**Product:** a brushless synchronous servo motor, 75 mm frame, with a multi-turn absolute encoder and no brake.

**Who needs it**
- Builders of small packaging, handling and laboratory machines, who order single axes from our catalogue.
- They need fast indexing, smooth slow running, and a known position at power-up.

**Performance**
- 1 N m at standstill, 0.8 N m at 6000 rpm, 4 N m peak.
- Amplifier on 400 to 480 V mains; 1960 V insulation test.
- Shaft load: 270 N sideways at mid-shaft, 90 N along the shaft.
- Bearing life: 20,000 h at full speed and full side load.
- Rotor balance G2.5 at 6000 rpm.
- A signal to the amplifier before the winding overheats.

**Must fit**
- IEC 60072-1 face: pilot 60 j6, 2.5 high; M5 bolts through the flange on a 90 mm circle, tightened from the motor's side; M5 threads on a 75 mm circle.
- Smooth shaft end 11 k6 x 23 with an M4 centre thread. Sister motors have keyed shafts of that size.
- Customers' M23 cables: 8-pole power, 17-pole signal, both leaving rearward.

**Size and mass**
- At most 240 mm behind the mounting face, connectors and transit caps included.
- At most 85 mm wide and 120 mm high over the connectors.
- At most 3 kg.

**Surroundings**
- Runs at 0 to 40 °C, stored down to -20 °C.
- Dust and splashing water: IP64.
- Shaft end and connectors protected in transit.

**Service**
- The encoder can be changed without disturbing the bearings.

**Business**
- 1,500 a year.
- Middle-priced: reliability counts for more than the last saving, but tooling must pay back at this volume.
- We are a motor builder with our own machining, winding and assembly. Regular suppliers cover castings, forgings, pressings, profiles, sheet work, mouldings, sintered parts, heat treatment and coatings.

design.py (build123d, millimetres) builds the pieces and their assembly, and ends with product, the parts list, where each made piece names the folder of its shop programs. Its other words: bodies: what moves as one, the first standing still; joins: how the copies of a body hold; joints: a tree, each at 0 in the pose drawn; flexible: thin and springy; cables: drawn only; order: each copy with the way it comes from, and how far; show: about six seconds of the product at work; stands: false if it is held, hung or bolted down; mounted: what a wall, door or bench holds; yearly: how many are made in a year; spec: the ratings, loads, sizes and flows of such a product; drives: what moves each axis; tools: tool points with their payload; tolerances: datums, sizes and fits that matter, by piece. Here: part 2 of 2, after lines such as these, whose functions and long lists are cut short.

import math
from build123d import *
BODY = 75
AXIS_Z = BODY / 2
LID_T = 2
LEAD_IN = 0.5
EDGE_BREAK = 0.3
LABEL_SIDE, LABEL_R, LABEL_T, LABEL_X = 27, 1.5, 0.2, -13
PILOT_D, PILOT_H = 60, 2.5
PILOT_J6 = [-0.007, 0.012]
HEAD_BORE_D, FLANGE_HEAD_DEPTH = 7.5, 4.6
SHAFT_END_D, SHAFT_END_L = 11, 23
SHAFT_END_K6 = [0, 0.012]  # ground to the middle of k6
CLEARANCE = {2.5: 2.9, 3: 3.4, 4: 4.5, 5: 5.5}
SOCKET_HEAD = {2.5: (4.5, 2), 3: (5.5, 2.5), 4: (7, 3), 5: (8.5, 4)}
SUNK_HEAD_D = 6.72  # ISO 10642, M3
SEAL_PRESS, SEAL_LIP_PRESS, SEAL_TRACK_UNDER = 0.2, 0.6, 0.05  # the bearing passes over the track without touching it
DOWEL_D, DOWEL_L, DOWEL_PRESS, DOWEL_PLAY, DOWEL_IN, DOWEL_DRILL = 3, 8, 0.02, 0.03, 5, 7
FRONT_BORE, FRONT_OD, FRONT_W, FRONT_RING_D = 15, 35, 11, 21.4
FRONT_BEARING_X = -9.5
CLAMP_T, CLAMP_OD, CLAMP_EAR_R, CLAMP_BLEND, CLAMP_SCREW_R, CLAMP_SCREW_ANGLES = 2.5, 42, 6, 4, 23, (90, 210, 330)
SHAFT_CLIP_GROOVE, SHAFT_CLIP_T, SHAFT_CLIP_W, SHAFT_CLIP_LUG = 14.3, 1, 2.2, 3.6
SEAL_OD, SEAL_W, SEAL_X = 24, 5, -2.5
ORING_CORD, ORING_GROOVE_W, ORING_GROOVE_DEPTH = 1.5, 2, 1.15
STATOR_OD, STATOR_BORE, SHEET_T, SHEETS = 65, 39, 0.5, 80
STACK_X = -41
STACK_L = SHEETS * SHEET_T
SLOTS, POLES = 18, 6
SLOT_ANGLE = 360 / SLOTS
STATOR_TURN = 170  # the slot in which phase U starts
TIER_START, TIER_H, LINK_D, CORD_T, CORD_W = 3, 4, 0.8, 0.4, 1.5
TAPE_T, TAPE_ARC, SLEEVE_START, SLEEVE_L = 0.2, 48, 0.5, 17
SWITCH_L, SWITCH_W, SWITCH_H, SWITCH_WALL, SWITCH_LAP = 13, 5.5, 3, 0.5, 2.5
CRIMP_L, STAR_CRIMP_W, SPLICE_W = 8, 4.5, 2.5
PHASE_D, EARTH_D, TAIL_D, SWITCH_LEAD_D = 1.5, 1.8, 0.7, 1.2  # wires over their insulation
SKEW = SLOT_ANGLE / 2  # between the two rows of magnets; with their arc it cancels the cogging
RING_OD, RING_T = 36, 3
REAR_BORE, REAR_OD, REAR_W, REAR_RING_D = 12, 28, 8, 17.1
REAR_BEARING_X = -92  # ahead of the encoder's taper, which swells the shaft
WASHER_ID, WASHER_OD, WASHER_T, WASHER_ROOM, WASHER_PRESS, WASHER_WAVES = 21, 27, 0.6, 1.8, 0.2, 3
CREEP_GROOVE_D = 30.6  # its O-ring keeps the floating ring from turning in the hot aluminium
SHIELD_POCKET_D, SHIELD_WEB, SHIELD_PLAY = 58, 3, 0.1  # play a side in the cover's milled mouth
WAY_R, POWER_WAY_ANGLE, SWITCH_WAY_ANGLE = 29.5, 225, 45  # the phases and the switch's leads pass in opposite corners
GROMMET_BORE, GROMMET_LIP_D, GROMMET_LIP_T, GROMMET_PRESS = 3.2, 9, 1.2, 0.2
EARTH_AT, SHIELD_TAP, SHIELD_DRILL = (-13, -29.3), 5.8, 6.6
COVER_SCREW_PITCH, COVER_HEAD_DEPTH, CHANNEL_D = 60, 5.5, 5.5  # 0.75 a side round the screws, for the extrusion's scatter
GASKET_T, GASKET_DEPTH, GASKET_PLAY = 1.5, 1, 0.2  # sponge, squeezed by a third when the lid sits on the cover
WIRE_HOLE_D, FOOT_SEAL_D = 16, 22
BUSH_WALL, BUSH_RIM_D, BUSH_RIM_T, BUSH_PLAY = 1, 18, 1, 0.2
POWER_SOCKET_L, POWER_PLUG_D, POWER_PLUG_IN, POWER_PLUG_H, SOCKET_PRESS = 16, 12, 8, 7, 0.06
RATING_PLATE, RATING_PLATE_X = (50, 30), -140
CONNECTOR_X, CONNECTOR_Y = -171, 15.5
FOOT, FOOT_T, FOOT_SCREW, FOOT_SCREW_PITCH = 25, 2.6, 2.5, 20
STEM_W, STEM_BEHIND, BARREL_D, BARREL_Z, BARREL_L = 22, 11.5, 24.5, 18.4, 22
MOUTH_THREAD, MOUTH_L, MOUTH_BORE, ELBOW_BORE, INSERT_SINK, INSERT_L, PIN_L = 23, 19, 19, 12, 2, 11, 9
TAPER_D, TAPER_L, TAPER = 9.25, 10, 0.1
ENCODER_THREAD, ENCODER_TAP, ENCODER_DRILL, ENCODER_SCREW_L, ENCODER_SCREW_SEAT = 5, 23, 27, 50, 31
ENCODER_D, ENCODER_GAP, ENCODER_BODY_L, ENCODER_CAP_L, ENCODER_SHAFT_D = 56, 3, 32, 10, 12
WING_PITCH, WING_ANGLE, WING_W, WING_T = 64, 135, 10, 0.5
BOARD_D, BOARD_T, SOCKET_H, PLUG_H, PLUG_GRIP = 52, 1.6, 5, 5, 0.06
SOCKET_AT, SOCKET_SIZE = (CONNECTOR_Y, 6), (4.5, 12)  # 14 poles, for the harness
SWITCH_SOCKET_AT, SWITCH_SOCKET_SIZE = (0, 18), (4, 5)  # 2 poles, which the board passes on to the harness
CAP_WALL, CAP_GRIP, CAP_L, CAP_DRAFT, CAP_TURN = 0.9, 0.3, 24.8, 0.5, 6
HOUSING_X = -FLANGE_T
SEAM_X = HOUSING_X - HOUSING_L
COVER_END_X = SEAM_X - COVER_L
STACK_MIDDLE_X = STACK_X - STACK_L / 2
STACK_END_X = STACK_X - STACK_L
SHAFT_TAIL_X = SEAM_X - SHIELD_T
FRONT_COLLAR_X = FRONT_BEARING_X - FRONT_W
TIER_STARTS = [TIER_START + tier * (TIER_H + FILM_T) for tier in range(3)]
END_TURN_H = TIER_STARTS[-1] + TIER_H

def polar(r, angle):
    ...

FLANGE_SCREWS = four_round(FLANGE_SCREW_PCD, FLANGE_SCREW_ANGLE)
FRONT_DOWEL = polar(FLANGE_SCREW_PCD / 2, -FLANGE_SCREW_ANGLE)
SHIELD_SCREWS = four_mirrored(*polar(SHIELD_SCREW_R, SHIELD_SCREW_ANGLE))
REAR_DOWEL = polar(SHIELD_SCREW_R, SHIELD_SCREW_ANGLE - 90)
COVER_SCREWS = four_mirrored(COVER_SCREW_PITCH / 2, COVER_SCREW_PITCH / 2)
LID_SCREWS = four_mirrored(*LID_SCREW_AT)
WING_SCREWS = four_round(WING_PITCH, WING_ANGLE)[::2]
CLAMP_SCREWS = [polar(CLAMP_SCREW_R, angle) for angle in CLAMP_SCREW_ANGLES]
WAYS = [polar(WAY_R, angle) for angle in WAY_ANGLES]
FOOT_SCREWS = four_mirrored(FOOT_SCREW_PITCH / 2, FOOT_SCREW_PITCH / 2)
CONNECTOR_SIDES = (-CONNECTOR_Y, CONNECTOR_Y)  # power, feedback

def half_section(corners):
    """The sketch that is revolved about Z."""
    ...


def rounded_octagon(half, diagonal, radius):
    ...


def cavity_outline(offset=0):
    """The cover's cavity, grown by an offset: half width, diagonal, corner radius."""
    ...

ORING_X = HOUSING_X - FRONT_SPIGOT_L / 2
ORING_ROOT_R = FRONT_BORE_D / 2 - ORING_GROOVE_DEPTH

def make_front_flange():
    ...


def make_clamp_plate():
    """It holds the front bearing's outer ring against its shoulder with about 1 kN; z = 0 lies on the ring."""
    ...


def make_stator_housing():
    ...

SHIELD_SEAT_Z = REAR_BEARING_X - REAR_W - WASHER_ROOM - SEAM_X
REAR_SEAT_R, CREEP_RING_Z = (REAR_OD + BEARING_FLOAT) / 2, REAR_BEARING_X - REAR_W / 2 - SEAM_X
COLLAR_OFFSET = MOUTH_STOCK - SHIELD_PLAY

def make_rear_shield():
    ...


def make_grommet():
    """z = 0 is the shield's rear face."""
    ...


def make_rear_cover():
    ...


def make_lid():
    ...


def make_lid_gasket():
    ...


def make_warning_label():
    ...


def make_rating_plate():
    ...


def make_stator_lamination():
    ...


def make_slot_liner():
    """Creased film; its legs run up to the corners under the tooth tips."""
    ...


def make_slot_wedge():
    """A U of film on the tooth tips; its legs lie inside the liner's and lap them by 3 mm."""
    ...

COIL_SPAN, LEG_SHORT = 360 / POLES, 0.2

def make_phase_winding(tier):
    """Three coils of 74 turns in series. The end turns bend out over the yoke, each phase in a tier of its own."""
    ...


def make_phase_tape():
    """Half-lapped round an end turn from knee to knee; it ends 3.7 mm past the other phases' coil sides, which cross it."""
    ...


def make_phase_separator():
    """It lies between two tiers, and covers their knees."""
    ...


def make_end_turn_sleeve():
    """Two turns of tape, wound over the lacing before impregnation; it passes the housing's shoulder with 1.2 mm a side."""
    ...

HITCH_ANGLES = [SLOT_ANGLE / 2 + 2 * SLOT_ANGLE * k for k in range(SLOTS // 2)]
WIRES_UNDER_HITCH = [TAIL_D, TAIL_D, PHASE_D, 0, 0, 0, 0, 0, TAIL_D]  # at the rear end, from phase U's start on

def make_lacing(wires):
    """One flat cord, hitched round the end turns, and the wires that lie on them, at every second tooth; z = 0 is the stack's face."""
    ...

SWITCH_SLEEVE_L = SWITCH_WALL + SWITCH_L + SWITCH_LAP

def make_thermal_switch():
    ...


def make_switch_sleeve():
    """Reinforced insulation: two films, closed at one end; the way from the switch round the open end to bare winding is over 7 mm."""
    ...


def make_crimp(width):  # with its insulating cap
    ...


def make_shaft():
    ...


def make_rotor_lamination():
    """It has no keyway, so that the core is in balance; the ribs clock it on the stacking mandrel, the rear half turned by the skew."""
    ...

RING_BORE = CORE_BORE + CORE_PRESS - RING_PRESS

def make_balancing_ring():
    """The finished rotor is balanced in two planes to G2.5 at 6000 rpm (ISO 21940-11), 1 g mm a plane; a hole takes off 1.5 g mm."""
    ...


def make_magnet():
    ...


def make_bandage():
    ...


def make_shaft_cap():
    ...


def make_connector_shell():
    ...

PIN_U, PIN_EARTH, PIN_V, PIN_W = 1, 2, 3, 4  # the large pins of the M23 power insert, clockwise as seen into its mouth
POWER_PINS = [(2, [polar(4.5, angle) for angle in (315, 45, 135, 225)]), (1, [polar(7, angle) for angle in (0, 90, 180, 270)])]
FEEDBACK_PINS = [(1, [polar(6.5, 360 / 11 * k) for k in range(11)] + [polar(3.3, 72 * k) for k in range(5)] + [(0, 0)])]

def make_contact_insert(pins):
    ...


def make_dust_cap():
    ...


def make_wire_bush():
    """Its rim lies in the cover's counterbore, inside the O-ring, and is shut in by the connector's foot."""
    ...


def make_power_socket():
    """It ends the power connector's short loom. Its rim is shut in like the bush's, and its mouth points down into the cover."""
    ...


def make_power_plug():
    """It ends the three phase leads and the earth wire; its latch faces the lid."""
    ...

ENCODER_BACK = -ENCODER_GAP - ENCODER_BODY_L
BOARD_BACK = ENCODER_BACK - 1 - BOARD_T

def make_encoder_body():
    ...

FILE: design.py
def make_encoder_shaft():
    stub = TAPER_L - 1
    with BuildPart() as shaft:
        revolve(half_section([(CLEARANCE[5] / 2, stub), ((TAPER_D - TAPER * stub) / 2, stub, EDGE_BREAK), (TAPER_D / 2 + TAPER / 2, -1),
                              (ENCODER_SHAFT_D / 2, -1), (ENCODER_SHAFT_D / 2, ENCODER_BACK - 1), (4.6, ENCODER_BACK - 1),
                              (4.6, -ENCODER_SCREW_SEAT), (CLEARANCE[5] / 2, -ENCODER_SCREW_SEAT)]), Axis.Z)
    return shaft.part


ENCODER_SOCKETS = [(SOCKET_AT, SOCKET_SIZE), (SWITCH_SOCKET_AT, SWITCH_SOCKET_SIZE)]


def plug_outline(at, size, grip):
    """With a key on one side."""
    with BuildSketch(Plane.XY.offset(BOARD_BACK - 1)) as outline:
        with Locations(at):
            Rectangle(size[0] + grip, size[1] + grip)
            with Locations((size[0] / 2, 0)):
                Rectangle(1, 3)
    return outline.sketch


def make_encoder_board():
    with BuildPart() as board:
        with BuildSketch(Plane.XY.offset(BOARD_BACK)):
            Circle(BOARD_D / 2)
            Circle(ENCODER_SHAFT_D / 2 + 1, mode=Mode.SUBTRACT)
        extrude(amount=BOARD_T)
        with BuildSketch(Plane.XY.offset(BOARD_BACK)):  # scanning chip, line driver, supply
            with Locations((-15, 0)):
                Rectangle(10, 10)
            with Locations((13, -12), (0, -16)):
                Rectangle(9, 5)
        extrude(amount=-1.5)
        for at, size in ENCODER_SOCKETS:
            with Locations((*at, BOARD_BACK)):
                Box(size[0] + 2, size[1] + 2, SOCKET_H, align=(Align.CENTER, Align.CENTER, Align.MAX))
            extrude(plug_outline(at, size, 0), -SOCKET_H, mode=Mode.SUBTRACT)
    return board.part


def make_encoder_plug(at, size):
    with BuildPart() as plug:
        extrude(plug_outline(at, size, PLUG_GRIP), -SOCKET_H - PLUG_H)
    return plug.part


def make_encoder_cap():
    with BuildPart() as cap:
        end = ENCODER_BACK - ENCODER_CAP_L
        revolve(half_section([(BOARD_D / 2, ENCODER_BACK), (ENCODER_D / 2, ENCODER_BACK), (ENCODER_D / 2, end, 1.5), (5, end), (5, end + 1),
                              (BOARD_D / 2, end + 1)]), Axis.Z)
        for at, size in ENCODER_SOCKETS:
            with Locations((*at, end)):
                Box(size[0] + 3, size[1] + 3, 4, mode=Mode.SUBTRACT)
    return cap.part


# ---------------------------------------------------------------- Standard parts


def make_screw(d, length):
    """ISO 4762."""
    head, key = SOCKET_HEAD[d]
    with BuildPart() as screw:
        revolve(half_section([(0, d), (head / 2, d, d / 10), (head / 2, 0), (d / 2, 0), (d / 2, -length, d / 9), (0, -length)]), Axis.Z)
        with BuildSketch(Plane.XY.offset(d)):
            RegularPolygon(key / 2, 6, major_radius=False)
        extrude(amount=-0.55 * d, mode=Mode.SUBTRACT)
    return screw.part


def make_sunk_screw(length):
    """ISO 10642, M3."""
    with BuildPart() as screw:
        revolve(half_section([(0, 0), (SUNK_HEAD_D / 2, 0), (1.5, 1.5 - SUNK_HEAD_D / 2), (1.5, -length, EDGE_BREAK), (0, -length)]), Axis.Z)
        with BuildSketch():
            RegularPolygon(1, 6, major_radius=False)
        extrude(amount=-1.3, mode=Mode.SUBTRACT)
    return screw.part


def make_pan_screw(length):
    """ISO 7045, M3."""
    with BuildPart() as screw:
        with BuildSketch(Plane.XZ):
            with BuildLine():
                Polyline((2.8, 1), (2.8, 0), (1.5, 0), (1.5, 0.35 - length), (1.15, -length), (0, -length), (0, 2.4), (1.2, 2.4))
                RadiusArc((1.2, 2.4), (2.8, 1), 2)
            make_face()
        revolve(axis=Axis.Z)
        with BuildSketch(Plane.XY.offset(2.4)):
            Rectangle(3, 0.7)
            Rectangle(0.7, 3)
        extrude(amount=-1.5, mode=Mode.SUBTRACT)
    return screw.part


RACE_R, RING_GAP = 1, 0.05


def make_inner_ring(bore, ring_d, width):
    with BuildPart() as ring:
        revolve(half_section([(bore / 2, 0, EDGE_BREAK), (ring_d / 2, 0), (ring_d / 2, width), (bore / 2, width, EDGE_BREAK)]), Axis.Z)
        with Locations((0, 0, width / 2)):
            Torus(ring_d / 2, RACE_R)
    return ring.part


def make_outer_ring(ring_d, outside, width):
    """With its shields."""
    with BuildPart() as ring:
        revolve(half_section([(ring_d / 2 + RING_GAP, 0), (outside / 2, 0, EDGE_BREAK), (outside / 2, width, EDGE_BREAK), (ring_d / 2 + RING_GAP, width)]), Axis.Z)
        with Locations((0, 0, width / 2)):
            Torus(ring_d / 2, RACE_R + RING_GAP, mode=Mode.SUBTRACT)
    return ring.part


def make_dowel(d, length):
    with BuildPart() as dowel:
        revolve(half_section([(0, 0), (d / 2, 0, EDGE_BREAK), (d / 2, length, EDGE_BREAK), (0, length)]), Axis.Z)
    return dowel.part


def make_circlip(groove_d, width, lug, thickness):
    radius = groove_d / 2
    with BuildPart() as clip:
        with BuildSketch():
            Circle(radius + width)
            Circle(radius, mode=Mode.SUBTRACT)
            eyes = [polar(radius + lug / 2, side * math.degrees((lug / 2 + 1.2) / (radius + lug / 2))) for side in (1, -1)]
            with Locations(*eyes):
                Circle(lug / 2 - 0.05)
                Circle(lug / 4.4, mode=Mode.SUBTRACT)
            Rectangle(groove_d, 2, align=(Align.MIN, Align.CENTER), mode=Mode.SUBTRACT)
        extrude(amount=thickness)
    return clip.part


def make_wave_washer():
    """Two nested turns. They press on the rear bearing's outer ring with 80 N; their free height is 3."""
    rise = (WASHER_ROOM + WASHER_PRESS - WASHER_T) / 2
    rims = [Edge.make_spline([Vector(*polar(d / 2, a), rise + rise * math.cos(math.radians(WASHER_WAVES * a))) for a in range(0, 360, 10)], periodic=True)
            for d in (WASHER_ID, WASHER_OD)]
    with BuildPart() as washer:
        add(Solid.extrude(Face.make_surface_from_curves(*rims), (0, 0, WASHER_T)))
    return washer.part


def make_shaft_seal():
    lip_r, out_r = (FRONT_BORE - SEAL_LIP_PRESS) / 2, (SEAL_OD + SEAL_PRESS) / 2
    with BuildPart() as seal:
        revolve(half_section([(lip_r + 0.6, 0), (out_r, 0, EDGE_BREAK), (out_r, -SEAL_W, EDGE_BREAK), (out_r - 1.4, -SEAL_W), (out_r - 1.4, -1.4),
                              (lip_r + 1.8, -1.4), (lip_r + 1.8, -SEAL_W + 0.8), (lip_r + 0.6, -SEAL_W + 0.8), (lip_r, -SEAL_W + 1.6),
                              (lip_r + 0.6, -1.6)]), Axis.Z)
    return seal.part


def make_oring(bore):
    with BuildPart() as ring:
        Torus((bore + ORING_CORD) / 2, ORING_CORD / 2)
    return ring.part


def make_cover_oring():
    """A round O-ring, stretched by 2 % round the shield; the cover's rebate presses it on the housing."""
    outline = cavity_outline(COLLAR_OFFSET + ORING_CORD / 2 - 0.05)
    path = rounded_octagon(*outline).wire()
    with BuildPart() as ring:
        with BuildSketch(Plane.XZ):
            with Locations((outline[0], 0)):
                Circle(ORING_CORD / 2)
        sweep(path=path)
    return ring.part


LUG_REACH, LUG_T, LUG_H, LOCK_WASHER_T = 6.5, 0.6, 9, 0.4


def make_lock_washer():  # DIN 6798 A 3.2, with its teeth pressed flat
    with BuildPart() as washer:
        with BuildSketch():
            Circle(3)
            Circle(1.6, mode=Mode.SUBTRACT)
            with PolarLocations(3, 9):
                Rectangle(1.4, 0.3, mode=Mode.SUBTRACT)
        extrude(amount=LOCK_WASHER_T)
    return washer.part


def make_earth_lug():
    """Ring terminal with its barrel bent up."""
    with BuildPart() as lug:
        with BuildSketch():
            Circle(2.9)
            Rectangle(LUG_REACH, 3, align=(Align.MIN, Align.CENTER))
            Circle(1.6, mode=Mode.SUBTRACT)
        extrude(amount=LUG_T)
        with Locations((LUG_REACH, 0)):
            Cylinder(1.6, LUG_H, align=(Align.CENTER, Align.CENTER, Align.MIN))
        with Locations((LUG_REACH, 0, LUG_H)):
            Hole(0.9, LUG_H / 2)
    return lug.part


# ---------------------------------------------------------------- Places


def on_axis(x, turn=0, at=(0, 0)):
    """The piece's Z along the shaft, at a station and a place (y, z) in the section."""
    return Plane(origin=(x, at[0], AXIS_Z + at[1]), x_dir=(0, 1, 0), z_dir=(1, 0, 0)).location * Rot(0, 0, turn)


def rearward(x, turn=0, at=(0, 0)):
    """The same, with the piece's Z toward the lid."""
    return on_axis(x, turn, at) * Rot(180, 0, 0)


def on_cover(side, x=0, y=0, z=0):
    return Location((CONNECTOR_X + x, side + y, BODY + z))


PHASE_TURNS = [STATOR_TURN + slot * SLOT_ANGLE for slot in (0, 4, 2)]  # U, V, W: it runs clockwise, seen from the shaft's end
MAGNET_PLACES = [(STACK_MIDDLE_X + side * STACK_L / 4, 360 / POLES * k + side * SKEW / 2) for side in (-1, 1) for k in range(POLES)]
ROTOR_SHEET_PLACES = [on_axis(STACK_X - (k + 1) * SHEET_T, SKEW / 2 if k < SHEETS / 2 else -SKEW / 2) for k in range(SHEETS)]
SLOT_PLACES = [on_axis(STACK_MIDDLE_X, STATOR_TURN + k * SLOT_ANGLE) for k in range(SLOTS)]
TAPE_PLACES = [on_axis(STACK_MIDDLE_X + side * (STACK_L / 2 + start + TIER_H / 2), turn + 2 * COIL_SPAN * k)
               for start, turn in zip(TIER_STARTS, PHASE_TURNS) for side in (1, -1) for k in range(POLES // 2)]
LAST_TIER_X = STACK_END_X - END_TURN_H + TIER_H / 2
# In the three gaps of the last tier, by radius and by angle from phase U's start
STAR_AT, SWITCH_AT, SPLICE_ANGLE = (27.5, 4), (25.8, 254), 136
SPLICE_RS = [23.1 + k * SPLICE_W for k in (1, 0, 2)]  # U, V, W


def in_last_tier(r, angle):
    """The piece's X outward and its Y clockwise."""
    return rearward(LAST_TIER_X, STATOR_TURN + angle, polar(r, STATOR_TURN + angle))


LUG_TURN = 170
MOUTH_X = CONNECTOR_X - BARREL_L
INSERT_X = MOUTH_X + INSERT_SINK
MOUTH_Z = BODY + BARREL_Z - AXIS_Z
LID_X = COVER_END_X - LID_T

if __name__ == "__main__":
    stator_sheet, rotor_sheet, magnet = make_stator_lamination(), make_rotor_lamination(), make_magnet()
    liner, wedge, separator, tape, sleeve = make_slot_liner(), make_slot_wedge(), make_phase_separator(), make_phase_tape(), make_end_turn_sleeve()
    ring, dowel, splice, grommet = make_balancing_ring(), make_dowel(DOWEL_D, DOWEL_L), make_crimp(SPLICE_W), make_grommet()
    shell, dust_cap, foot_oring = make_connector_shell(), make_dust_cap(), make_oring(FOOT_SEAL_D - 2 * ORING_CORD)
    flange_screw, cover_screw, shield_screw = make_screw(4, 16), make_screw(4, 90), make_screw(3, 16)
    wing_screw, foot_screw, lid_screw, clamp_screw = make_screw(3, 5), make_screw(FOOT_SCREW, 6), make_pan_screw(8), make_sunk_screw(10)
    assembly = Compound(children=[
        on_axis(HOUSING_X) * make_stator_housing(),  # Stator housing-1
        on_axis(0) * make_front_flange(),  # Front flange-1
        on_axis(SEAM_X) * make_rear_shield(),  # Rear shield-1
        on_axis(SEAM_X) * make_rear_cover(),  # Rear cover-1
        on_axis(LID_X) * make_lid(),  # Lid-1
        on_axis(COVER_END_X + GASKET_DEPTH - GASKET_T) * make_lid_gasket(),  # Lid gasket-1
        Location((LABEL_X, 0, BODY)) * make_warning_label(),  # Warning label-1
        Location((RATING_PLATE_X, BODY / 2, AXIS_Z), (-90, 0, 0)) * make_rating_plate(),  # Rating plate-1
        *[on_axis(STACK_END_X + k * SHEET_T, STATOR_TURN) * stator_sheet for k in range(SHEETS)],  # Stator lamination
        *[place * liner for place in SLOT_PLACES],  # Slot liner
        *[place * wedge for place in SLOT_PLACES],  # Slot wedge
        on_axis(STACK_MIDDLE_X, PHASE_TURNS[0]) * make_phase_winding(0),  # Winding U-1
        on_axis(STACK_MIDDLE_X, PHASE_TURNS[1]) * make_phase_winding(1),  # Winding V-1
        on_axis(STACK_MIDDLE_X, PHASE_TURNS[2]) * make_phase_winding(2),  # Winding W-1
        *[place * tape for place in TAPE_PLACES],  # Phase tape
        *[place * separator for start in TIER_STARTS[:2] for place in (on_axis(STACK_X + start + TIER_H), rearward(STACK_END_X - start - TIER_H))],  # Phase separator
        on_axis(STACK_X, STATOR_TURN) * make_lacing([0] * len(HITCH_ANGLES)),  # Lacing-1
        rearward(STACK_END_X, STATOR_TURN) * make_lacing(WIRES_UNDER_HITCH),  # Lead lacing-1
        in_last_tier(*SWITCH_AT) * make_thermal_switch(),  # Thermal switch-1
        in_last_tier(*SWITCH_AT) * make_switch_sleeve(),  # Switch sleeve-1
        in_last_tier(*STAR_AT) * make_crimp(STAR_CRIMP_W),  # Star point crimp-1
        *[in_last_tier(r, SPLICE_ANGLE) * splice for r in SPLICE_RS],  # Lead splice
        *[place * sleeve for place in (on_axis(STACK_X), rearward(STACK_END_X))],  # End turn sleeve
        on_axis(0) * make_shaft(),  # Shaft-1
        *[place * rotor_sheet for place in ROTOR_SHEET_PLACES],  # Rotor lamination
        *[place * ring for place in (on_axis(STACK_X), rearward(STACK_END_X, 180))],  # Balancing ring
        *[on_axis(x, turn) * magnet for x, turn in MAGNET_PLACES],  # Magnet
        on_axis(STACK_END_X) * make_bandage(),  # Bandage-1
        on_axis(0, CAP_TURN) * make_shaft_cap(),  # Shaft cap-1
        on_axis(FRONT_COLLAR_X) * make_inner_ring(FRONT_BORE, FRONT_RING_D, FRONT_W),  # Front bearing inner ring-1
        on_axis(FRONT_COLLAR_X) * make_outer_ring(FRONT_RING_D, FRONT_OD, FRONT_W),  # Front bearing outer ring-1
        on_axis(REAR_BEARING_X - REAR_W) * make_inner_ring(REAR_BORE, REAR_RING_D, REAR_W),  # Rear bearing inner ring-1
        on_axis(REAR_BEARING_X - REAR_W) * make_outer_ring(REAR_RING_D, REAR_OD, REAR_W),  # Rear bearing outer ring-1
        on_axis(FRONT_COLLAR_X) * make_clamp_plate(),  # Clamp plate-1
        *[rearward(FRONT_COLLAR_X - CLAMP_T, 0, at) * clamp_screw for at in CLAMP_SCREWS],  # Clamp screw
        on_axis(FRONT_BEARING_X, 90) * make_circlip(SHAFT_CLIP_GROOVE, SHAFT_CLIP_W, SHAFT_CLIP_LUG, SHAFT_CLIP_T),  # Shaft circlip-1
        on_axis(SEAM_X + SHIELD_SEAT_Z) * make_wave_washer(),  # Wave washer-1
        on_axis(SEAL_X) * make_shaft_seal(),  # Shaft seal-1
        on_axis(ORING_X) * make_oring(2 * ORING_ROOT_R),  # Flange O-ring-1
        on_axis(SEAM_X + CREEP_RING_Z) * make_oring((REAR_OD + CREEP_GROOVE_D) / 2 - ORING_CORD),  # Bearing O-ring-1
        on_axis(SEAM_X - ORING_GROOVE_DEPTH / 2) * make_cover_oring(),  # Cover O-ring-1
        *[on_axis(SHAFT_TAIL_X, 0, at) * grommet for at in WAYS],  # Grommet
        on_axis(SHAFT_TAIL_X, WING_ANGLE) * make_encoder_body(),  # Encoder body-1
        on_axis(SHAFT_TAIL_X) * make_encoder_shaft(),  # Encoder shaft-1
        on_axis(SHAFT_TAIL_X) * make_encoder_board(),  # Encoder board-1
        on_axis(SHAFT_TAIL_X) * make_encoder_cap(),  # Encoder cap-1
        on_axis(SHAFT_TAIL_X) * make_encoder_plug(SOCKET_AT, SOCKET_SIZE),  # Encoder plug-1
        on_axis(SHAFT_TAIL_X) * make_encoder_plug(SWITCH_SOCKET_AT, SWITCH_SOCKET_SIZE),  # Switch plug-1
        rearward(SHAFT_TAIL_X - ENCODER_SCREW_SEAT) * make_screw(ENCODER_THREAD, ENCODER_SCREW_L),  # Encoder screw-1
        *[rearward(SHAFT_TAIL_X - WING_T, 0, at) * wing_screw for at in WING_SCREWS],  # Wing screw
        rearward(SHAFT_TAIL_X, LUG_TURN, EARTH_AT) * make_earth_lug(),  # Earth lug-1
        rearward(SHAFT_TAIL_X - LUG_T, 0, EARTH_AT) * make_lock_washer(),  # Earth washer-1
        rearward(SHAFT_TAIL_X - LUG_T - LOCK_WASHER_T, 0, EARTH_AT) * make_screw(3, 6),  # Earth screw-1
        *[place * dowel for place in (on_axis(HOUSING_X - DOWEL_IN, 0, FRONT_DOWEL), rearward(SEAM_X + DOWEL_IN, 0, REAR_DOWEL))],  # Dowel
        *[on_axis(-FLANGE_HEAD_DEPTH, 0, at) * flange_screw for at in FLANGE_SCREWS],  # Flange screw
        *[rearward(SHAFT_TAIL_X, 0, at) * shield_screw for at in SHIELD_SCREWS],  # Shield screw
        *[rearward(COVER_END_X + COVER_HEAD_DEPTH, 0, at) * cover_screw for at in COVER_SCREWS],  # Cover screw
        *[rearward(LID_X, 0, at) * lid_screw for at in LID_SCREWS],  # Lid screw
        on_cover(-CONNECTOR_Y) * shell,  # Power connector-1
        on_cover(CONNECTOR_Y) * shell,  # Feedback connector-1
        on_axis(INSERT_X, 0, (-CONNECTOR_Y, MOUTH_Z)) * make_contact_insert(POWER_PINS),  # Power insert-1
        on_axis(INSERT_X, 0, (CONNECTOR_Y, MOUTH_Z)) * make_contact_insert(FEEDBACK_PINS),  # Feedback insert-1
        *[on_cover(side, z=-ORING_GROOVE_DEPTH / 2) * foot_oring for side in CONNECTOR_SIDES],  # Connector O-ring
        on_cover(CONNECTOR_Y, z=-ORING_GROOVE_DEPTH) * make_wire_bush(),  # Wire bush-1
        on_cover(-CONNECTOR_Y, z=-ORING_GROOVE_DEPTH) * make_power_socket(),  # Power socket-1
        on_cover(-CONNECTOR_Y, z=-ORING_GROOVE_DEPTH) * make_power_plug(),  # Power plug-1
        *[on_cover(side, x, y, FOOT_T) * foot_screw for side in CONNECTOR_SIDES for x, y in FOOT_SCREWS],  # Connector screw
        *[on_axis(MOUTH_X, 0, (side, MOUTH_Z)) * dust_cap for side in CONNECTOR_SIDES],  # Dust cap
    ])


# ---------------------------------------------------------------- Wiring

BACK, AHEAD, UP, DOWN = (-1, 0, 0), (1, 0, 0), (0, 0, 1), (0, 0, -1)
TAIL_R, CONTACT_X, LEAD_BEND, PLUG_BEND, HARNESS_BEND, HARNESS_DROP = 23, 3, 6.5, 14, 13.5, 1.5
TAILS_X = [STACK_END_X - start - TIER_H + TAPE_T + LEG_SHORT for start in TIER_STARTS]
TIERS_END_X = STACK_END_X - END_TURN_H
GROMMET_XS = (SHAFT_TAIL_X + SHIELD_WEB + GROMMET_LIP_T, SHAFT_TAIL_X - GROMMET_LIP_T)
PLUG_X = SHAFT_TAIL_X + BOARD_BACK - 1 - SOCKET_H - PLUG_H
SOCKET_TOP_Z = AXIS_Z - ORING_GROOVE_DEPTH + BUSH_RIM_T
PLUG_END_Z = AXIS_Z - ORING_GROOVE_DEPTH - POWER_SOCKET_L - POWER_PLUG_H
COPPER, GREEN_YELLOW = "#b5622d", "#8db82a"


def lead(d, colour, *points):
    """A point is its station x, its place (y, z) in the section, and the way in which the wire runs there."""
    return {"d": d, "finish": f"{colour} plastic", "through": [["stator", [x, y, AXIS_Z + z], list(way)] for x, (y, z), way in points]}


def round_stator(x, r, angle, sense=1, outward=0, back=0):
    """A point by its radius and its angle from phase U's start; the wire runs anticlockwise (1) or clockwise (-1), outward and back by these shares."""
    turn = complex(*polar(1, STATOR_TURN + angle))
    way = complex(outward, sense) * turn
    return x, polar(r, STATOR_TURN + angle), (-back, way.real, way.imag)


def on_turns(d, r, angles, sense=1):
    """A wire that lies on the rear end turns."""
    return [round_stator(TIERS_END_X - d / 2, r, angle, sense) for angle in angles]


def in_gap(r, angle, along, sense, back=0):
    """A point on a piece in the last tier, so far anticlockwise from its middle."""
    turn = complex(*polar(1, STATOR_TURN + angle))
    at, way = complex(r, along) * turn, sense * 1j * turn
    return LAST_TIER_X - back, (at.real, at.imag), (0, way.real, way.imag)


def out_of_coil(tier, angle):
    """From the top of a coil side up to the last tier's face."""
    return [round_stator(x, TAIL_R, angle, 0, back=1) for x in dict.fromkeys((TAILS_X[tier], min(TAILS_X[tier], TIERS_END_X + 2.2)))]


def through_grommet(angle, outward, aside):
    at = complex(WAY_R + outward, aside) * complex(*polar(1, angle))
    return [(x, (at.real, at.imag), BACK) for x in GROMMET_XS]

def contact(pin):
    """Station and side of the contact in plug and socket that serves a pin of the power insert; the upper pins have the front ones."""
    y, z = POWER_PINS[0][1][pin - 1]
    return CONNECTOR_X + math.copysign(CONTACT_X, z), y - CONNECTOR_Y


def into_plug(lane, pin):
    """Along a corner of the cover, past the encoder, and up; the loop has the slack to pull the plug."""
    x, y = contact(pin)
    return [(x + PLUG_BEND, lane, BACK), (x, (y, lane[1] + PLUG_BEND), UP), (x, (y, PLUG_END_Z), UP)]


def loom(d, colour, pin):
    """From a pin round the connector's elbow, and down to the socket."""
    (x, y), z = contact(pin), MOUTH_Z + POWER_PINS[0][1][pin - 1][1]
    return lead(d, colour, (INSERT_X, (y, z), AHEAD), (x - LEAD_BEND, (y, z), AHEAD), (x, (y, z - LEAD_BEND), DOWN), (x, (y, SOCKET_TOP_Z), DOWN))


def coil_tail(tier, start, angles):
    """Sleeved wire from the start of the phase's first coil to its splice."""
    r = SPLICE_RS[tier] + 0.8
    return lead(TAIL_D, COPPER, *start, *on_turns(TAIL_D, r, angles), in_gap(r, SPLICE_ANGLE, -CRIMP_L / 2, 1))


def phase_lead(colour, tier, rise, in_grommet, pin):
    """From the splice under two hitches of the lacing, and through the grommet to the plug."""
    r, grommet = SPLICE_RS[tier] - 0.4, through_grommet(POWER_WAY_ANGLE, *in_grommet)
    return lead(PHASE_D, colour, in_gap(r, SPLICE_ANGLE, -CRIMP_L / 2, -1), *on_turns(PHASE_D, r, (103, 87), -1), *rise, *grommet, *into_plug(grommet[0][1], pin))


def switch_lead(side):
    r, grommet = SWITCH_AT[0] + side * 0.7, through_grommet(SWITCH_WAY_ANGLE, side * 0.7, 0)
    lane, pole = grommet[0][1], (SWITCH_SOCKET_AT[0], SWITCH_SOCKET_AT[1] + side * 0.7)
    return lead(SWITCH_LEAD_D, "white", in_gap(r, SWITCH_AT[1], SWITCH_LAP - SWITCH_SLEEVE_L / 2, -1), in_gap(r, SWITCH_AT[1], -SWITCH_SLEEVE_L / 2, -1),
                round_stator(LAST_TIER_X - 2.7, r + 3, SWITCH_AT[1] - 24.5, -0.3, 0.4, 1), *grommet, (PLUG_X, lane, BACK),
                (PLUG_X - 6 - side * 0.7, (SWITCH_SOCKET_AT[0] + 10, SWITCH_SOCKET_AT[1] + 2 + side * 0.7), (0, -1, -0.15)), (PLUG_X, pole, AHEAD))


LUG_BARREL = tuple(a + b for a, b in zip(EARTH_AT, polar(LUG_REACH, LUG_TURN)))

# ---------------------------------------------------------------- Product

BLACK = "#26262a paint"
FILM = "#efe6cf plastic"
ENCODER = "absolute multi-turn encoder 56 mm, sine/cosine and serial, 5 V 1 W, taper shaft 1:10, with a socket for the thermal switch"
WINDING = {"bought": "enamelled copper wire 0.375 mm class H, wound in place: 3 coils of 74 turns, 6.3 ohm, 1.6 A, 6.5 A peak",
           "material": "copper", "finish": "copper", "grams": 42}
POWER_CONNECTOR = "angled flange receptacle M23, 8 poles, 630 V 30 A"
FEEDBACK_CONNECTOR = "angled flange receptacle M23, 17 poles, 125 V 7 A"
TAPE = {"material": "fabric", "finish": FILM}
CORD = {"bought": "flat polyester lacing cord 1.5 x 0.4, class F", "material": "fabric", "finish": "white plastic", "grams": 1}
MOUTH = {"d": MOUTH_THREAD, "pitch": 1}
SHELL = {"material": "zinc", "finish": "#1c1c1e paint", "grams": 65,
         "threads": [{"male": True, **MOUTH, "from": [-BARREL_L, 0, BARREL_Z], "to": [-BARREL_L - MOUTH_L, 0, BARREL_Z]}]}
INSERT = {"material": "PA6-GF30 V0", "finish": "grey plastic", "grams": 10}


def copies(name, count):
    return [f"{name}-{k + 1}" for k in range(count)]


def put(names, way, travel):
    return {"put": [names] if isinstance(names, str) else names, "from": list(way), "travel": travel}


def laid(names, how):
    return {"put": [names] if isinstance(names, str) else names, "in_place": how}


STATOR_SHEETS, ROTOR_SHEETS = copies("Stator lamination", SHEETS), copies("Rotor lamination", SHEETS)
LINERS, WEDGES, MAGNETS = copies("Slot liner", SLOTS), copies("Slot wedge", SLOTS), copies("Magnet", len(MAGNET_PLACES))
PHASE_IN_SLOT = ["Winding U-1", "Winding V-1", "Winding W-1"]
TAPES = [copies("Phase tape", len(TAPE_PLACES))[tier * POLES:(tier + 1) * POLES] for tier in range(3)]

product = {
    "name": "Synchronous servo motor, 75 mm frame",
    "yearly": 1500,
    "pieces": {
        "Stator housing": {"folder": "stator_housing", "material": "aluminium 6063-T6", "finish": BLACK},
        "Front flange": {"folder": "front_flange", "material": "aluminium 6061-T6", "finish": "aluminium"},
        "Rear shield": {"folder": "rear_shield", "material": "aluminium 6061-T6", "finish": "aluminium"},
        "Rear cover": {"folder": "rear_cover", "material": "aluminium 6063-T6", "finish": BLACK},
        "Lid": {"folder": "lid", "material": "aluminium 5052-H32", "finish": BLACK},
        "Lid gasket": {"folder": "lid_gasket", "material": "foam", "finish": "black rubber"},  # self-adhesive closed-cell EPDM for 120 C
        "Stator lamination": {"folder": "stator_lamination", "material": "electrical steel M400-50A", "finish": "steel"},
        "Rotor lamination": {"folder": "rotor_lamination", "material": "electrical steel M400-50A", "finish": "steel"},
        "Slot liner": {"folder": "slot_liner", "material": "PET", "finish": FILM},
        "Slot wedge": {"folder": "slot_wedge", "material": "PET", "finish": FILM},
        "Phase separator": {"folder": "phase_separator", "material": "PET", "finish": FILM},
        "Clamp plate": {"folder": "clamp_plate", "material": "structural steel S355", "finish": "zinc steel"},
        "Shaft": {"folder": "shaft", "material": "alloy steel 42CrMo4", "finish": "steel"},
        "Balancing ring": {"folder": "balancing_ring", "material": "brass C360", "finish": "brass"},
        "Shaft cap": {"folder": "shaft_cap", "material": "LDPE", "finish": "black plastic"},
        "Winding U": WINDING,
        "Winding V": WINDING,
        "Winding W": WINDING,
        "Phase tape": {"bought": "aramid adhesive tape 6 x 0.1, class H, half-lapped", **TAPE, "grams": 0.1},
        "End turn sleeve": {"bought": "aramid adhesive tape 17 x 0.1, class H, two turns", **TAPE, "grams": 0.7},
        "Lacing": CORD,
        "Lead lacing": CORD,
        "Thermal switch": {"bought": "thermal switch 140 C, normally closed, 250 V 2.5 A, with double-insulated leads for 4 kV", "material": "PBT-GF30",
                           "finish": "white plastic", "grams": 1},
        "Switch sleeve": {"bought": "shrink cap of two aramid-polyester films, 2 x 0.25, class F, 4 kV", "material": "PET", "finish": FILM, "grams": 0.2},
        "Lead splice": {"bought": "insulated closed-end crimp splice, enamelled wire to 0.5 mm2", "material": "copper", "finish": "blue plastic", "grams": 0.4},
        "Star point crimp": {"bought": "insulated crimp splice for enamelled wire", "material": "copper", "finish": "blue plastic", "grams": 1},
        "Magnet": {"bought": "NdFeB arc magnet N38UH, R16 x 2.7 x 19.6, 52 degrees", "material": "steel", "finish": "nickel", "grams": 6},
        "Bandage": {"bought": "glass banding tape with epoxy resin", "material": "glass", "finish": "#8f9460 plastic", "grams": 3},
        # Both bearings are ordered 2Z/C3, filled for life with polyurea grease for 160 C; the seal's lip and hollow get the same grease.
        "Front bearing inner ring": {"bought": "BEARING 6202"},
        "Front bearing outer ring": {"bought": "BEARING 6202"},
        "Rear bearing inner ring": {"bought": "BEARING 6001"},
        "Rear bearing outer ring": {"bought": "BEARING 6001"},
        "Shaft circlip": {"bought": "circlip DIN 471 15x1", "material": "spring steel", "finish": "blackened steel", "grams": 1, "flexible": True},
        "Wave washer": {"bought": "nested wave spring washer 21x27, 2 turns of 0.3, free height 3, 80 N at 1.8", "material": "spring steel", "finish": "steel",
                        "grams": 1.1, "flexible": True},
        "Shaft seal": {"bought": "radial shaft seal DIN 3760 A 15x24x5 FKM", "material": "rubber FKM", "finish": "#7a3524 plastic", "grams": 3},
        "Flange O-ring": {"bought": "ORING 63x1.5", "material": "rubber FKM"},
        "Cover O-ring": {"bought": "O-ring 72x1.5 FKM", "material": "rubber FKM", "finish": "black rubber", "grams": 0.8},
        "Bearing O-ring": {"bought": "ORING 28x1.5", "material": "rubber FKM"},
        "Grommet": {"bought": "slit cable grommet for a 7 mm hole in a 3 mm wall, bore 3.2", "material": "silicone", "finish": "black rubber", "grams": 0.3},
        "Encoder body": {"bought": ENCODER, "material": "aluminium 6061-T6", "finish": "aluminium", "grams": 150},
        "Encoder shaft": {"bought": ENCODER, "material": "stainless steel 304", "finish": "steel", "grams": 35},
        "Encoder board": {"bought": ENCODER, "material": "FR4", "finish": "green plastic", "grams": 10},
        "Encoder cap": {"bought": ENCODER, "material": "aluminium 6061-T6", "finish": "aluminium", "grams": 15},
        "Encoder plug": {"bought": "keyed crimp plug, 14 poles in two rows, 1.5 mm pitch", "material": "PBT-GF30", "finish": "white plastic", "grams": 1},
        "Switch plug": {"bought": "keyed crimp plug, 2 poles, 2 mm pitch", "material": "PBT-GF30", "finish": "white plastic", "grams": 0.3},
        "Power socket": {"bought": "keyed socket for a 16 mm hole, 3 poles and leading earth, 600 V 9 A", **INSERT, "grams": 4},
        "Power plug": {"bought": "keyed latching crimp plug, 3 poles and earth, 600 V 9 A", **INSERT, "grams": 3},
        "Earth lug": {"bought": "ring terminal M3, bent 90 degrees, 1 mm2", "material": "copper", "finish": "tin", "grams": 0.6},
        "Earth washer": {"bought": "serrated lock washer DIN 6798 A 3.2", "material": "spring steel", "finish": "zinc steel", "grams": 0.06},
        "Power connector": {"bought": POWER_CONNECTOR, **SHELL},
        "Feedback connector": {"bought": FEEDBACK_CONNECTOR, **SHELL},
        "Power insert": {"bought": POWER_CONNECTOR, **INSERT},
        "Feedback insert": {"bought": FEEDBACK_CONNECTOR, **INSERT},
        "Connector O-ring": {"bought": "ORING 19x1.5", "material": "rubber FKM"},
        "Dust cap": {"bought": "screw-on dust cap M23x1", "material": "PA6", "finish": "black plastic", "grams": 4,
                     "threads": [{"male": False, **MOUTH, "from": [0, 0, 0], "to": [0, 0, -MOUTH_L]}]},
        "Warning label": {"bought": "self-adhesive warning label, triangle 25 mm", "material": "PET", "finish": "#e3d62c plastic", "grams": 0.1},
        "Rating plate": {"bought": "self-adhesive rating plate 50 x 30", "material": "PET", "finish": "light grey plastic", "grams": 0.4},
        "Wire bush": {"bought": "insulating bush for a 16 mm hole", "material": "PA6 V0", "finish": "black plastic", "grams": 0.4},
        "Dowel": {"bought": "ISO2338 3x8"},
        # All screws but the earth screw have a patch of removable thread locker (DIN 267-27), which is not listed as a join
        "Flange screw": {"bought": "ISO4762 M4x16", "finish": "blackened steel"},
        "Cover screw": {"bought": "ISO4762 M4x90"},
        "Shield screw": {"bought": "ISO4762 M3x16"},
        "Clamp screw": {"bought": "ISO10642 M3x10"},
        "Encoder screw": {"bought": "ISO4762 M5x50"},
        "Wing screw": {"bought": "ISO4762 M3x5"},
        "Earth screw": {"bought": "ISO4762 M3x6"},
        "Lid screw": {"bought": "ISO7045 M3x8", "finish": "blackened steel"},
        "Connector screw": {"bought": "ISO4762 M2.5x6", "finish": "blackened steel"},
    },
    "bodies": {
        "stator": ["Stator housing-1"],
        "rotor": ["Shaft-1", *ROTOR_SHEETS, *copies("Balancing ring", 2), *MAGNETS, "Bandage-1", "Shaft cap-1", "Shaft circlip-1",
                  "Front bearing inner ring-1", "Rear bearing inner ring-1", "Encoder shaft-1", "Encoder screw-1"],
    },
    "joins": [
        # The sheets are bonded by their varnish; the stator stack is shrunk into the heated housing.
        *[[a, b, "glue"] for sheets in (STATOR_SHEETS, ROTOR_SHEETS) for a, b in zip(sheets, sheets[1:])],
        *[[sheet, "Stator housing-1", "press"] for sheet in STATOR_SHEETS],
        # Impregnating resin bonds the whole wound stator; one neighbour of each piece is named
        *[[liner, STATOR_SHEETS[0], "glue"] for liner in LINERS],
        *[[PHASE_IN_SLOT[k % 3], film, "glue"] for films in (LINERS, WEDGES) for k, film in enumerate(films)],
        *[[tape, phase, "glue"] for phase, tapes in zip(PHASE_IN_SLOT, TAPES) for tape in tapes],
        *[[separator, TAPES[1][k % 2 * POLES // 2], "glue"] for k, separator in enumerate(copies("Phase separator", 4))],
        *[[part, "Phase separator-4", "glue"] for part in ("Switch sleeve-1", "Star point crimp-1", "Lead splice-1", "Lead splice-3")],
        ["Lead splice-2", "Lead splice-1", "glue"],
        ["Thermal switch-1", "Switch sleeve-1", "glue"],
        ["Lacing-1", TAPES[2][0], "tie"],
        ["Lead lacing-1", TAPES[2][-1], "tie"],
        ["End turn sleeve-1", "Lacing-1", "glue"],
        ["End turn sleeve-2", "Lead lacing-1", "glue"],
        # Rotor: core and rings are warmed and pressed on.
        *[[part, "Shaft-1", "press"] for part in (*ROTOR_SHEETS, *copies("Balancing ring", 2))],
        *[[magnet, ROTOR_SHEETS[round((STACK_X - x) / SHEET_T)], "glue"] for magnet, (x, _) in zip(MAGNETS, MAGNET_PLACES)],
        *[["Bandage-1", magnet, "glue"] for magnet in MAGNETS],
        ["Front bearing inner ring-1", "Shaft-1", "press"],
        ["Rear bearing inner ring-1", "Shaft-1", "press"],
        ["Shaft circlip-1", "Shaft-1", "snap"],
        ["Shaft cap-1", "Shaft-1", "press"],
        # Casing.
        ["Shaft seal-1", "Front flange-1", "press"],
        *[[dowel, "Stator housing-1", "press"] for dowel in copies("Dowel", 2)],
        *[[grommet, "Rear shield-1", "press"] for grommet in copies("Grommet", 2)],
        ["Cover O-ring-1", "Rear shield-1", "press"],
        ["Lid gasket-1", "Rear cover-1", "glue"],
        *[[plug, "Encoder board-1", "press"] for plug in ("Encoder plug-1", "Switch plug-1")],
        ["Power socket-1", "Rear cover-1", "press"],
        ["Power plug-1", "Power socket-1", "snap"],
        ["Warning label-1", "Stator housing-1", "glue"],
        ["Rating plate-1", "Rear cover-1", "glue"],
    ],
    "joints": [{"name": "shaft", "type": "hinge", "on": "stator", "moves": "rotor", "at": [0, 0, AXIS_Z], "axis": [1, 0, 0]}],
    "drives": [{"joint": "shaft", "by": ["Winding U-1", "Magnet-1"], "rated": 0.8, "peak": 4, "speed": 36000, "brake": False}],
    "tools": [{"on": "Shaft-1", "at": [SHAFT_END_L / 2, 0, AXIS_Z], "payload_kg": 27}],
    # Rails, all from the amplifier in its cabinet, which also holds the fuses, the overload cut-out, the stop button and the safe torque removal:
    #   Phases: inverter on 400 to 480 V mains, 1.6 A, 6.5 A peak; 0.5 mm2 leads from power pins 1, 3, 4 through socket and plug to the splices of U, V, W;
    #     star point in the crimp.
    #   Earth: power pin 2; 1 mm2 green-yellow wire through the plug's leading contact to the lug on the bare shield. Flange, housing, cover, lid and
    #     connectors meet on bare metal.
    #   Encoder: 5 V, 0.2 A, with sine, cosine, clock and data; screened 14-core harness from the feedback insert to the keyed plug.
    #   Thermal switch: the amplifier's 24 V, 10 mA monitoring input; two cores of that harness, the encoder's board, and the switch's own plug and leads.
    #   There is no brake and no fan: the power insert's four small pins stay free.
    "cables": [
        coil_tail(0, [*out_of_coil(0, 0), *on_turns(TAIL_D, TAIL_R + 0.3, [7])], (30, 68, 106)),
        coil_tail(1, out_of_coil(1, 80), (88, 106)),
        coil_tail(2, [round_stator(TIERS_END_X + TAPE_T, SPLICE_RS[2] + 0.8, 40, back=0.4)], (47, 76, 106)),
        lead(TAIL_D, COPPER, *out_of_coil(0, 300), *on_turns(TAIL_D, TAIL_R + 0.3, [307]), *on_turns(TAIL_D, 26.5, (327, 344)), in_gap(26.5, STAR_AT[1], -CRIMP_L / 2, 1)),
        lead(TAIL_D, COPPER, round_stator(TAILS_X[1], 21.8, 21, 0, back=1), round_stator(LAST_TIER_X, 24.2, 21, 0, outward=1), in_gap(26.2, STAR_AT[1], CRIMP_L / 2, -1)),
        lead(TAIL_D, COPPER, round_stator(LAST_TIER_X, 28.5, 345), in_gap(28.5, STAR_AT[1], -CRIMP_L / 2, 1)),
        phase_lead("blue", 0, [round_stator(TIERS_END_X - 2, 25.4, 65, -1, 0.5, 0.6)], (-0.45, 0.76), PIN_U),
        phase_lead("red", 1, [round_stator(TIERS_END_X - 1.6, 23.6, 61, -1, 0.7, 0.55)], (-0.45, -0.76), PIN_V),
        phase_lead("black", 2, [round_stator(TIERS_END_X - 1.6, 27.8, 68, -1, 0.3, 0.45)], (0.87, 0), PIN_W),
        lead(EARTH_D, GREEN_YELLOW, (SHAFT_TAIL_X - LUG_H, LUG_BARREL, BACK), *into_plug(LUG_BARREL, PIN_EARTH)),
        loom(PHASE_D, "blue", PIN_U),
        loom(PHASE_D, "red", PIN_V),
        loom(PHASE_D, "black", PIN_W),
        loom(EARTH_D, GREEN_YELLOW, PIN_EARTH),
        switch_lead(-1),
        switch_lead(1),
        lead(4, "grey", (PLUG_X, SOCKET_AT, BACK), (PLUG_X - HARNESS_BEND, (CONNECTOR_Y, SOCKET_AT[1] + HARNESS_BEND), UP),
             (PLUG_X - HARNESS_BEND, (CONNECTOR_Y, MOUTH_Z - HARNESS_DROP - HARNESS_BEND), UP), (PLUG_X - 2 * HARNESS_BEND, (CONNECTOR_Y, MOUTH_Z - HARNESS_DROP), BACK),
             (INSERT_X, (CONNECTOR_Y, MOUTH_Z - HARNESS_DROP), BACK)),
    ],
    "order": [
        {"group": "sleeved switch", "steps": [{"put": ["Switch sleeve-1"]}, put("Thermal switch-1", (0, *polar(1, STATOR_TURN + SWITCH_AT[1] - 90)), 20)]},
        {"group": "wound stator", "steps": [
            {"put": STATOR_SHEETS[:1]},
            *[put(sheet, AHEAD, 10) for sheet in STATOR_SHEETS[1:]],
            put(LINERS, AHEAD, 50),
            laid("Winding U-1", "wound"),
            laid(TAPES[0], "wound"),
            put("Phase separator-1", AHEAD, 15),
            put("Phase separator-2", BACK, 15),
            laid("Winding V-1", "wound"),
            laid(TAPES[1], "wound"),
            put("Phase separator-3", AHEAD, 15),
            put("Phase separator-4", BACK, 15),
            laid("Winding W-1", "wound"),
            laid(TAPES[2], "wound"),
            put(WEDGES, AHEAD, 65),
            put(["Star point crimp-1", "Lead splice-1"], BACK, 15),
            put(["Lead splice-2", "Lead splice-3"], BACK, 15),
            put("@sleeved switch", BACK, 15),
            laid(["Lacing-1", "Lead lacing-1"], "tied"),
            laid(copies("End turn sleeve", 2), "wound")]},  # then it is tested and impregnated
        {"group": "front bearing", "steps": [{"put": ["Front bearing inner ring-1", "Front bearing outer ring-1"]}, put("Clamp plate-1", BACK, 10)]},
        {"group": "magnet rotor", "steps": [
            {"put": ["Shaft-1"]},
            put("Balancing ring-1", BACK, 80),
            *[put(sheet, BACK, 80) for sheet in ROTOR_SHEETS],
            put("Balancing ring-2", BACK, 40),
            *[put(magnet, (0, *polar(1, turn)), 15) for magnet, (_, turn) in zip(MAGNETS, MAGNET_PLACES)],
            laid("Bandage-1", "wound"),  # then it is cured and balanced
            put(["Rear bearing inner ring-1", "Rear bearing outer ring-1"], BACK, 20),
            put("@front bearing", AHEAD, 55),
            put("Shaft circlip-1", AHEAD, 40)]},  # on the open shaft, over a sleeve that guards the seal's track
        {"group": "front end", "steps": [
            {"put": ["Front flange-1"]},
            put("Flange O-ring-1", BACK, 20),
            put("@magnet rotor", BACK, 55),
            put(copies("Clamp screw", 3), BACK, 20),
            put("Shaft seal-1", AHEAD, 35)]},
        {"group": "shield", "steps": [{"put": ["Rear shield-1"]}, put("Wave washer-1", AHEAD, 20), put("Bearing O-ring-1", AHEAD, 15)]},
        {"group": "cover", "steps": [  # wired and tested on the bench
            {"put": ["Rear cover-1"]},
            put(["Power socket-1", "Wire bush-1"], UP, 25),
            put(copies("Connector O-ring", 2), UP, 10),
            put(["Power connector-1", "Feedback connector-1"], UP, 15),
            put(["Power insert-1", "Feedback insert-1"], BACK, 25),
            put(copies("Connector screw", 8), UP, 45),
            put("Lid gasket-1", BACK, 10)]},
        {"put": ["Stator housing-1"]},
        put("@wound stator", AHEAD, 90),
        put("Dowel-1", AHEAD, 15),
        put("Dowel-2", BACK, 15),
        put("@front end", AHEAD, 110),
        put(copies("Flange screw", 4), AHEAD, 30),
        put("@shield", BACK, 25),
        put(copies("Shield screw", 4), BACK, 25),
        put(copies("Grommet", 2), BACK, 10),
        put("Cover O-ring-1", BACK, 15),
        put("Earth lug-1", BACK, 15),
        put("Earth washer-1", BACK, 15),
        put("Earth screw-1", BACK, 20),
        put(["Encoder body-1", "Encoder shaft-1", "Encoder board-1", "Encoder cap-1"], BACK, 25),
        put("Encoder screw-1", BACK, 70),
        put(copies("Wing screw", 2), BACK, 55),
        put("Switch plug-1", BACK, 15),
        put("@cover", BACK, 95),
        put(copies("Cover screw", 4), BACK, 100),
        put("Encoder plug-1", BACK, 45),
        {"put": ["Power plug-1"], "path": [[0, 0, -POWER_PLUG_IN - 2], [-35, 0, 0]]},
        put("Lid-1", BACK, 30),
        put(copies("Lid screw", 4), BACK, 30),
        put("Warning label-1", UP, 10),
        put("Rating plate-1", (0, 1, 0), 10),
        put(copies("Dust cap", 2), BACK, 25),
        put("Shaft cap-1", AHEAD, 30),
    ],
    "show": [{"move": {"shaft": 90}, "seconds": 0.7}, {"move": {"shaft": 180}, "seconds": 0.7}, {"move": {"shaft": -180}, "seconds": 1.2},
             {"move": {"shaft": 1080}, "seconds": 2.2, "steady": True}, {"move": {"shaft": 0}, "seconds": 1.6}],
    "tolerances": {"Front flange": {"features": [{"at": [PILOT_D / 2, 0, (PILOT_H - LEAD_IN) / 2], "size": PILOT_J6}]},
                   "Shaft": {"features": [{"at": [SHAFT_END_D / 2, 0, SHAFT_END_L / 2], "size": SHAFT_END_K6}]},
                   "Stator housing": {"features": [{"at": [STATOR_OD / 2, 0, STACK_MIDDLE_X - HOUSING_X], "size": "H7"}]},
                   "Balancing ring": {"features": [{"at": [RING_BORE / 2, 0, RING_T / 2], "size": "H7"}]}},
    "stands": False,
    "mounted": ["Front flange-1"],
    "spec": {"grams": 2500,
             "volts": 480, "watts": 500, "ip": 64,
             "mates": [["Front flange-1", "PCD 90"], ["Front flange-1", "PCD 75"]],
             "loads": [{"on": "Shaft-1", "newtons": 270, "way": [0, 0, -1], "at": [SHAFT_END_L / 2, 0, AXIS_Z]},
                       {"on": "Shaft-1", "newtons": 90, "way": [-1, 0, 0], "at": [SHAFT_END_L, 0, AXIS_Z]},
                       {"joint": "shaft", "newton_metres": 4}]},
}
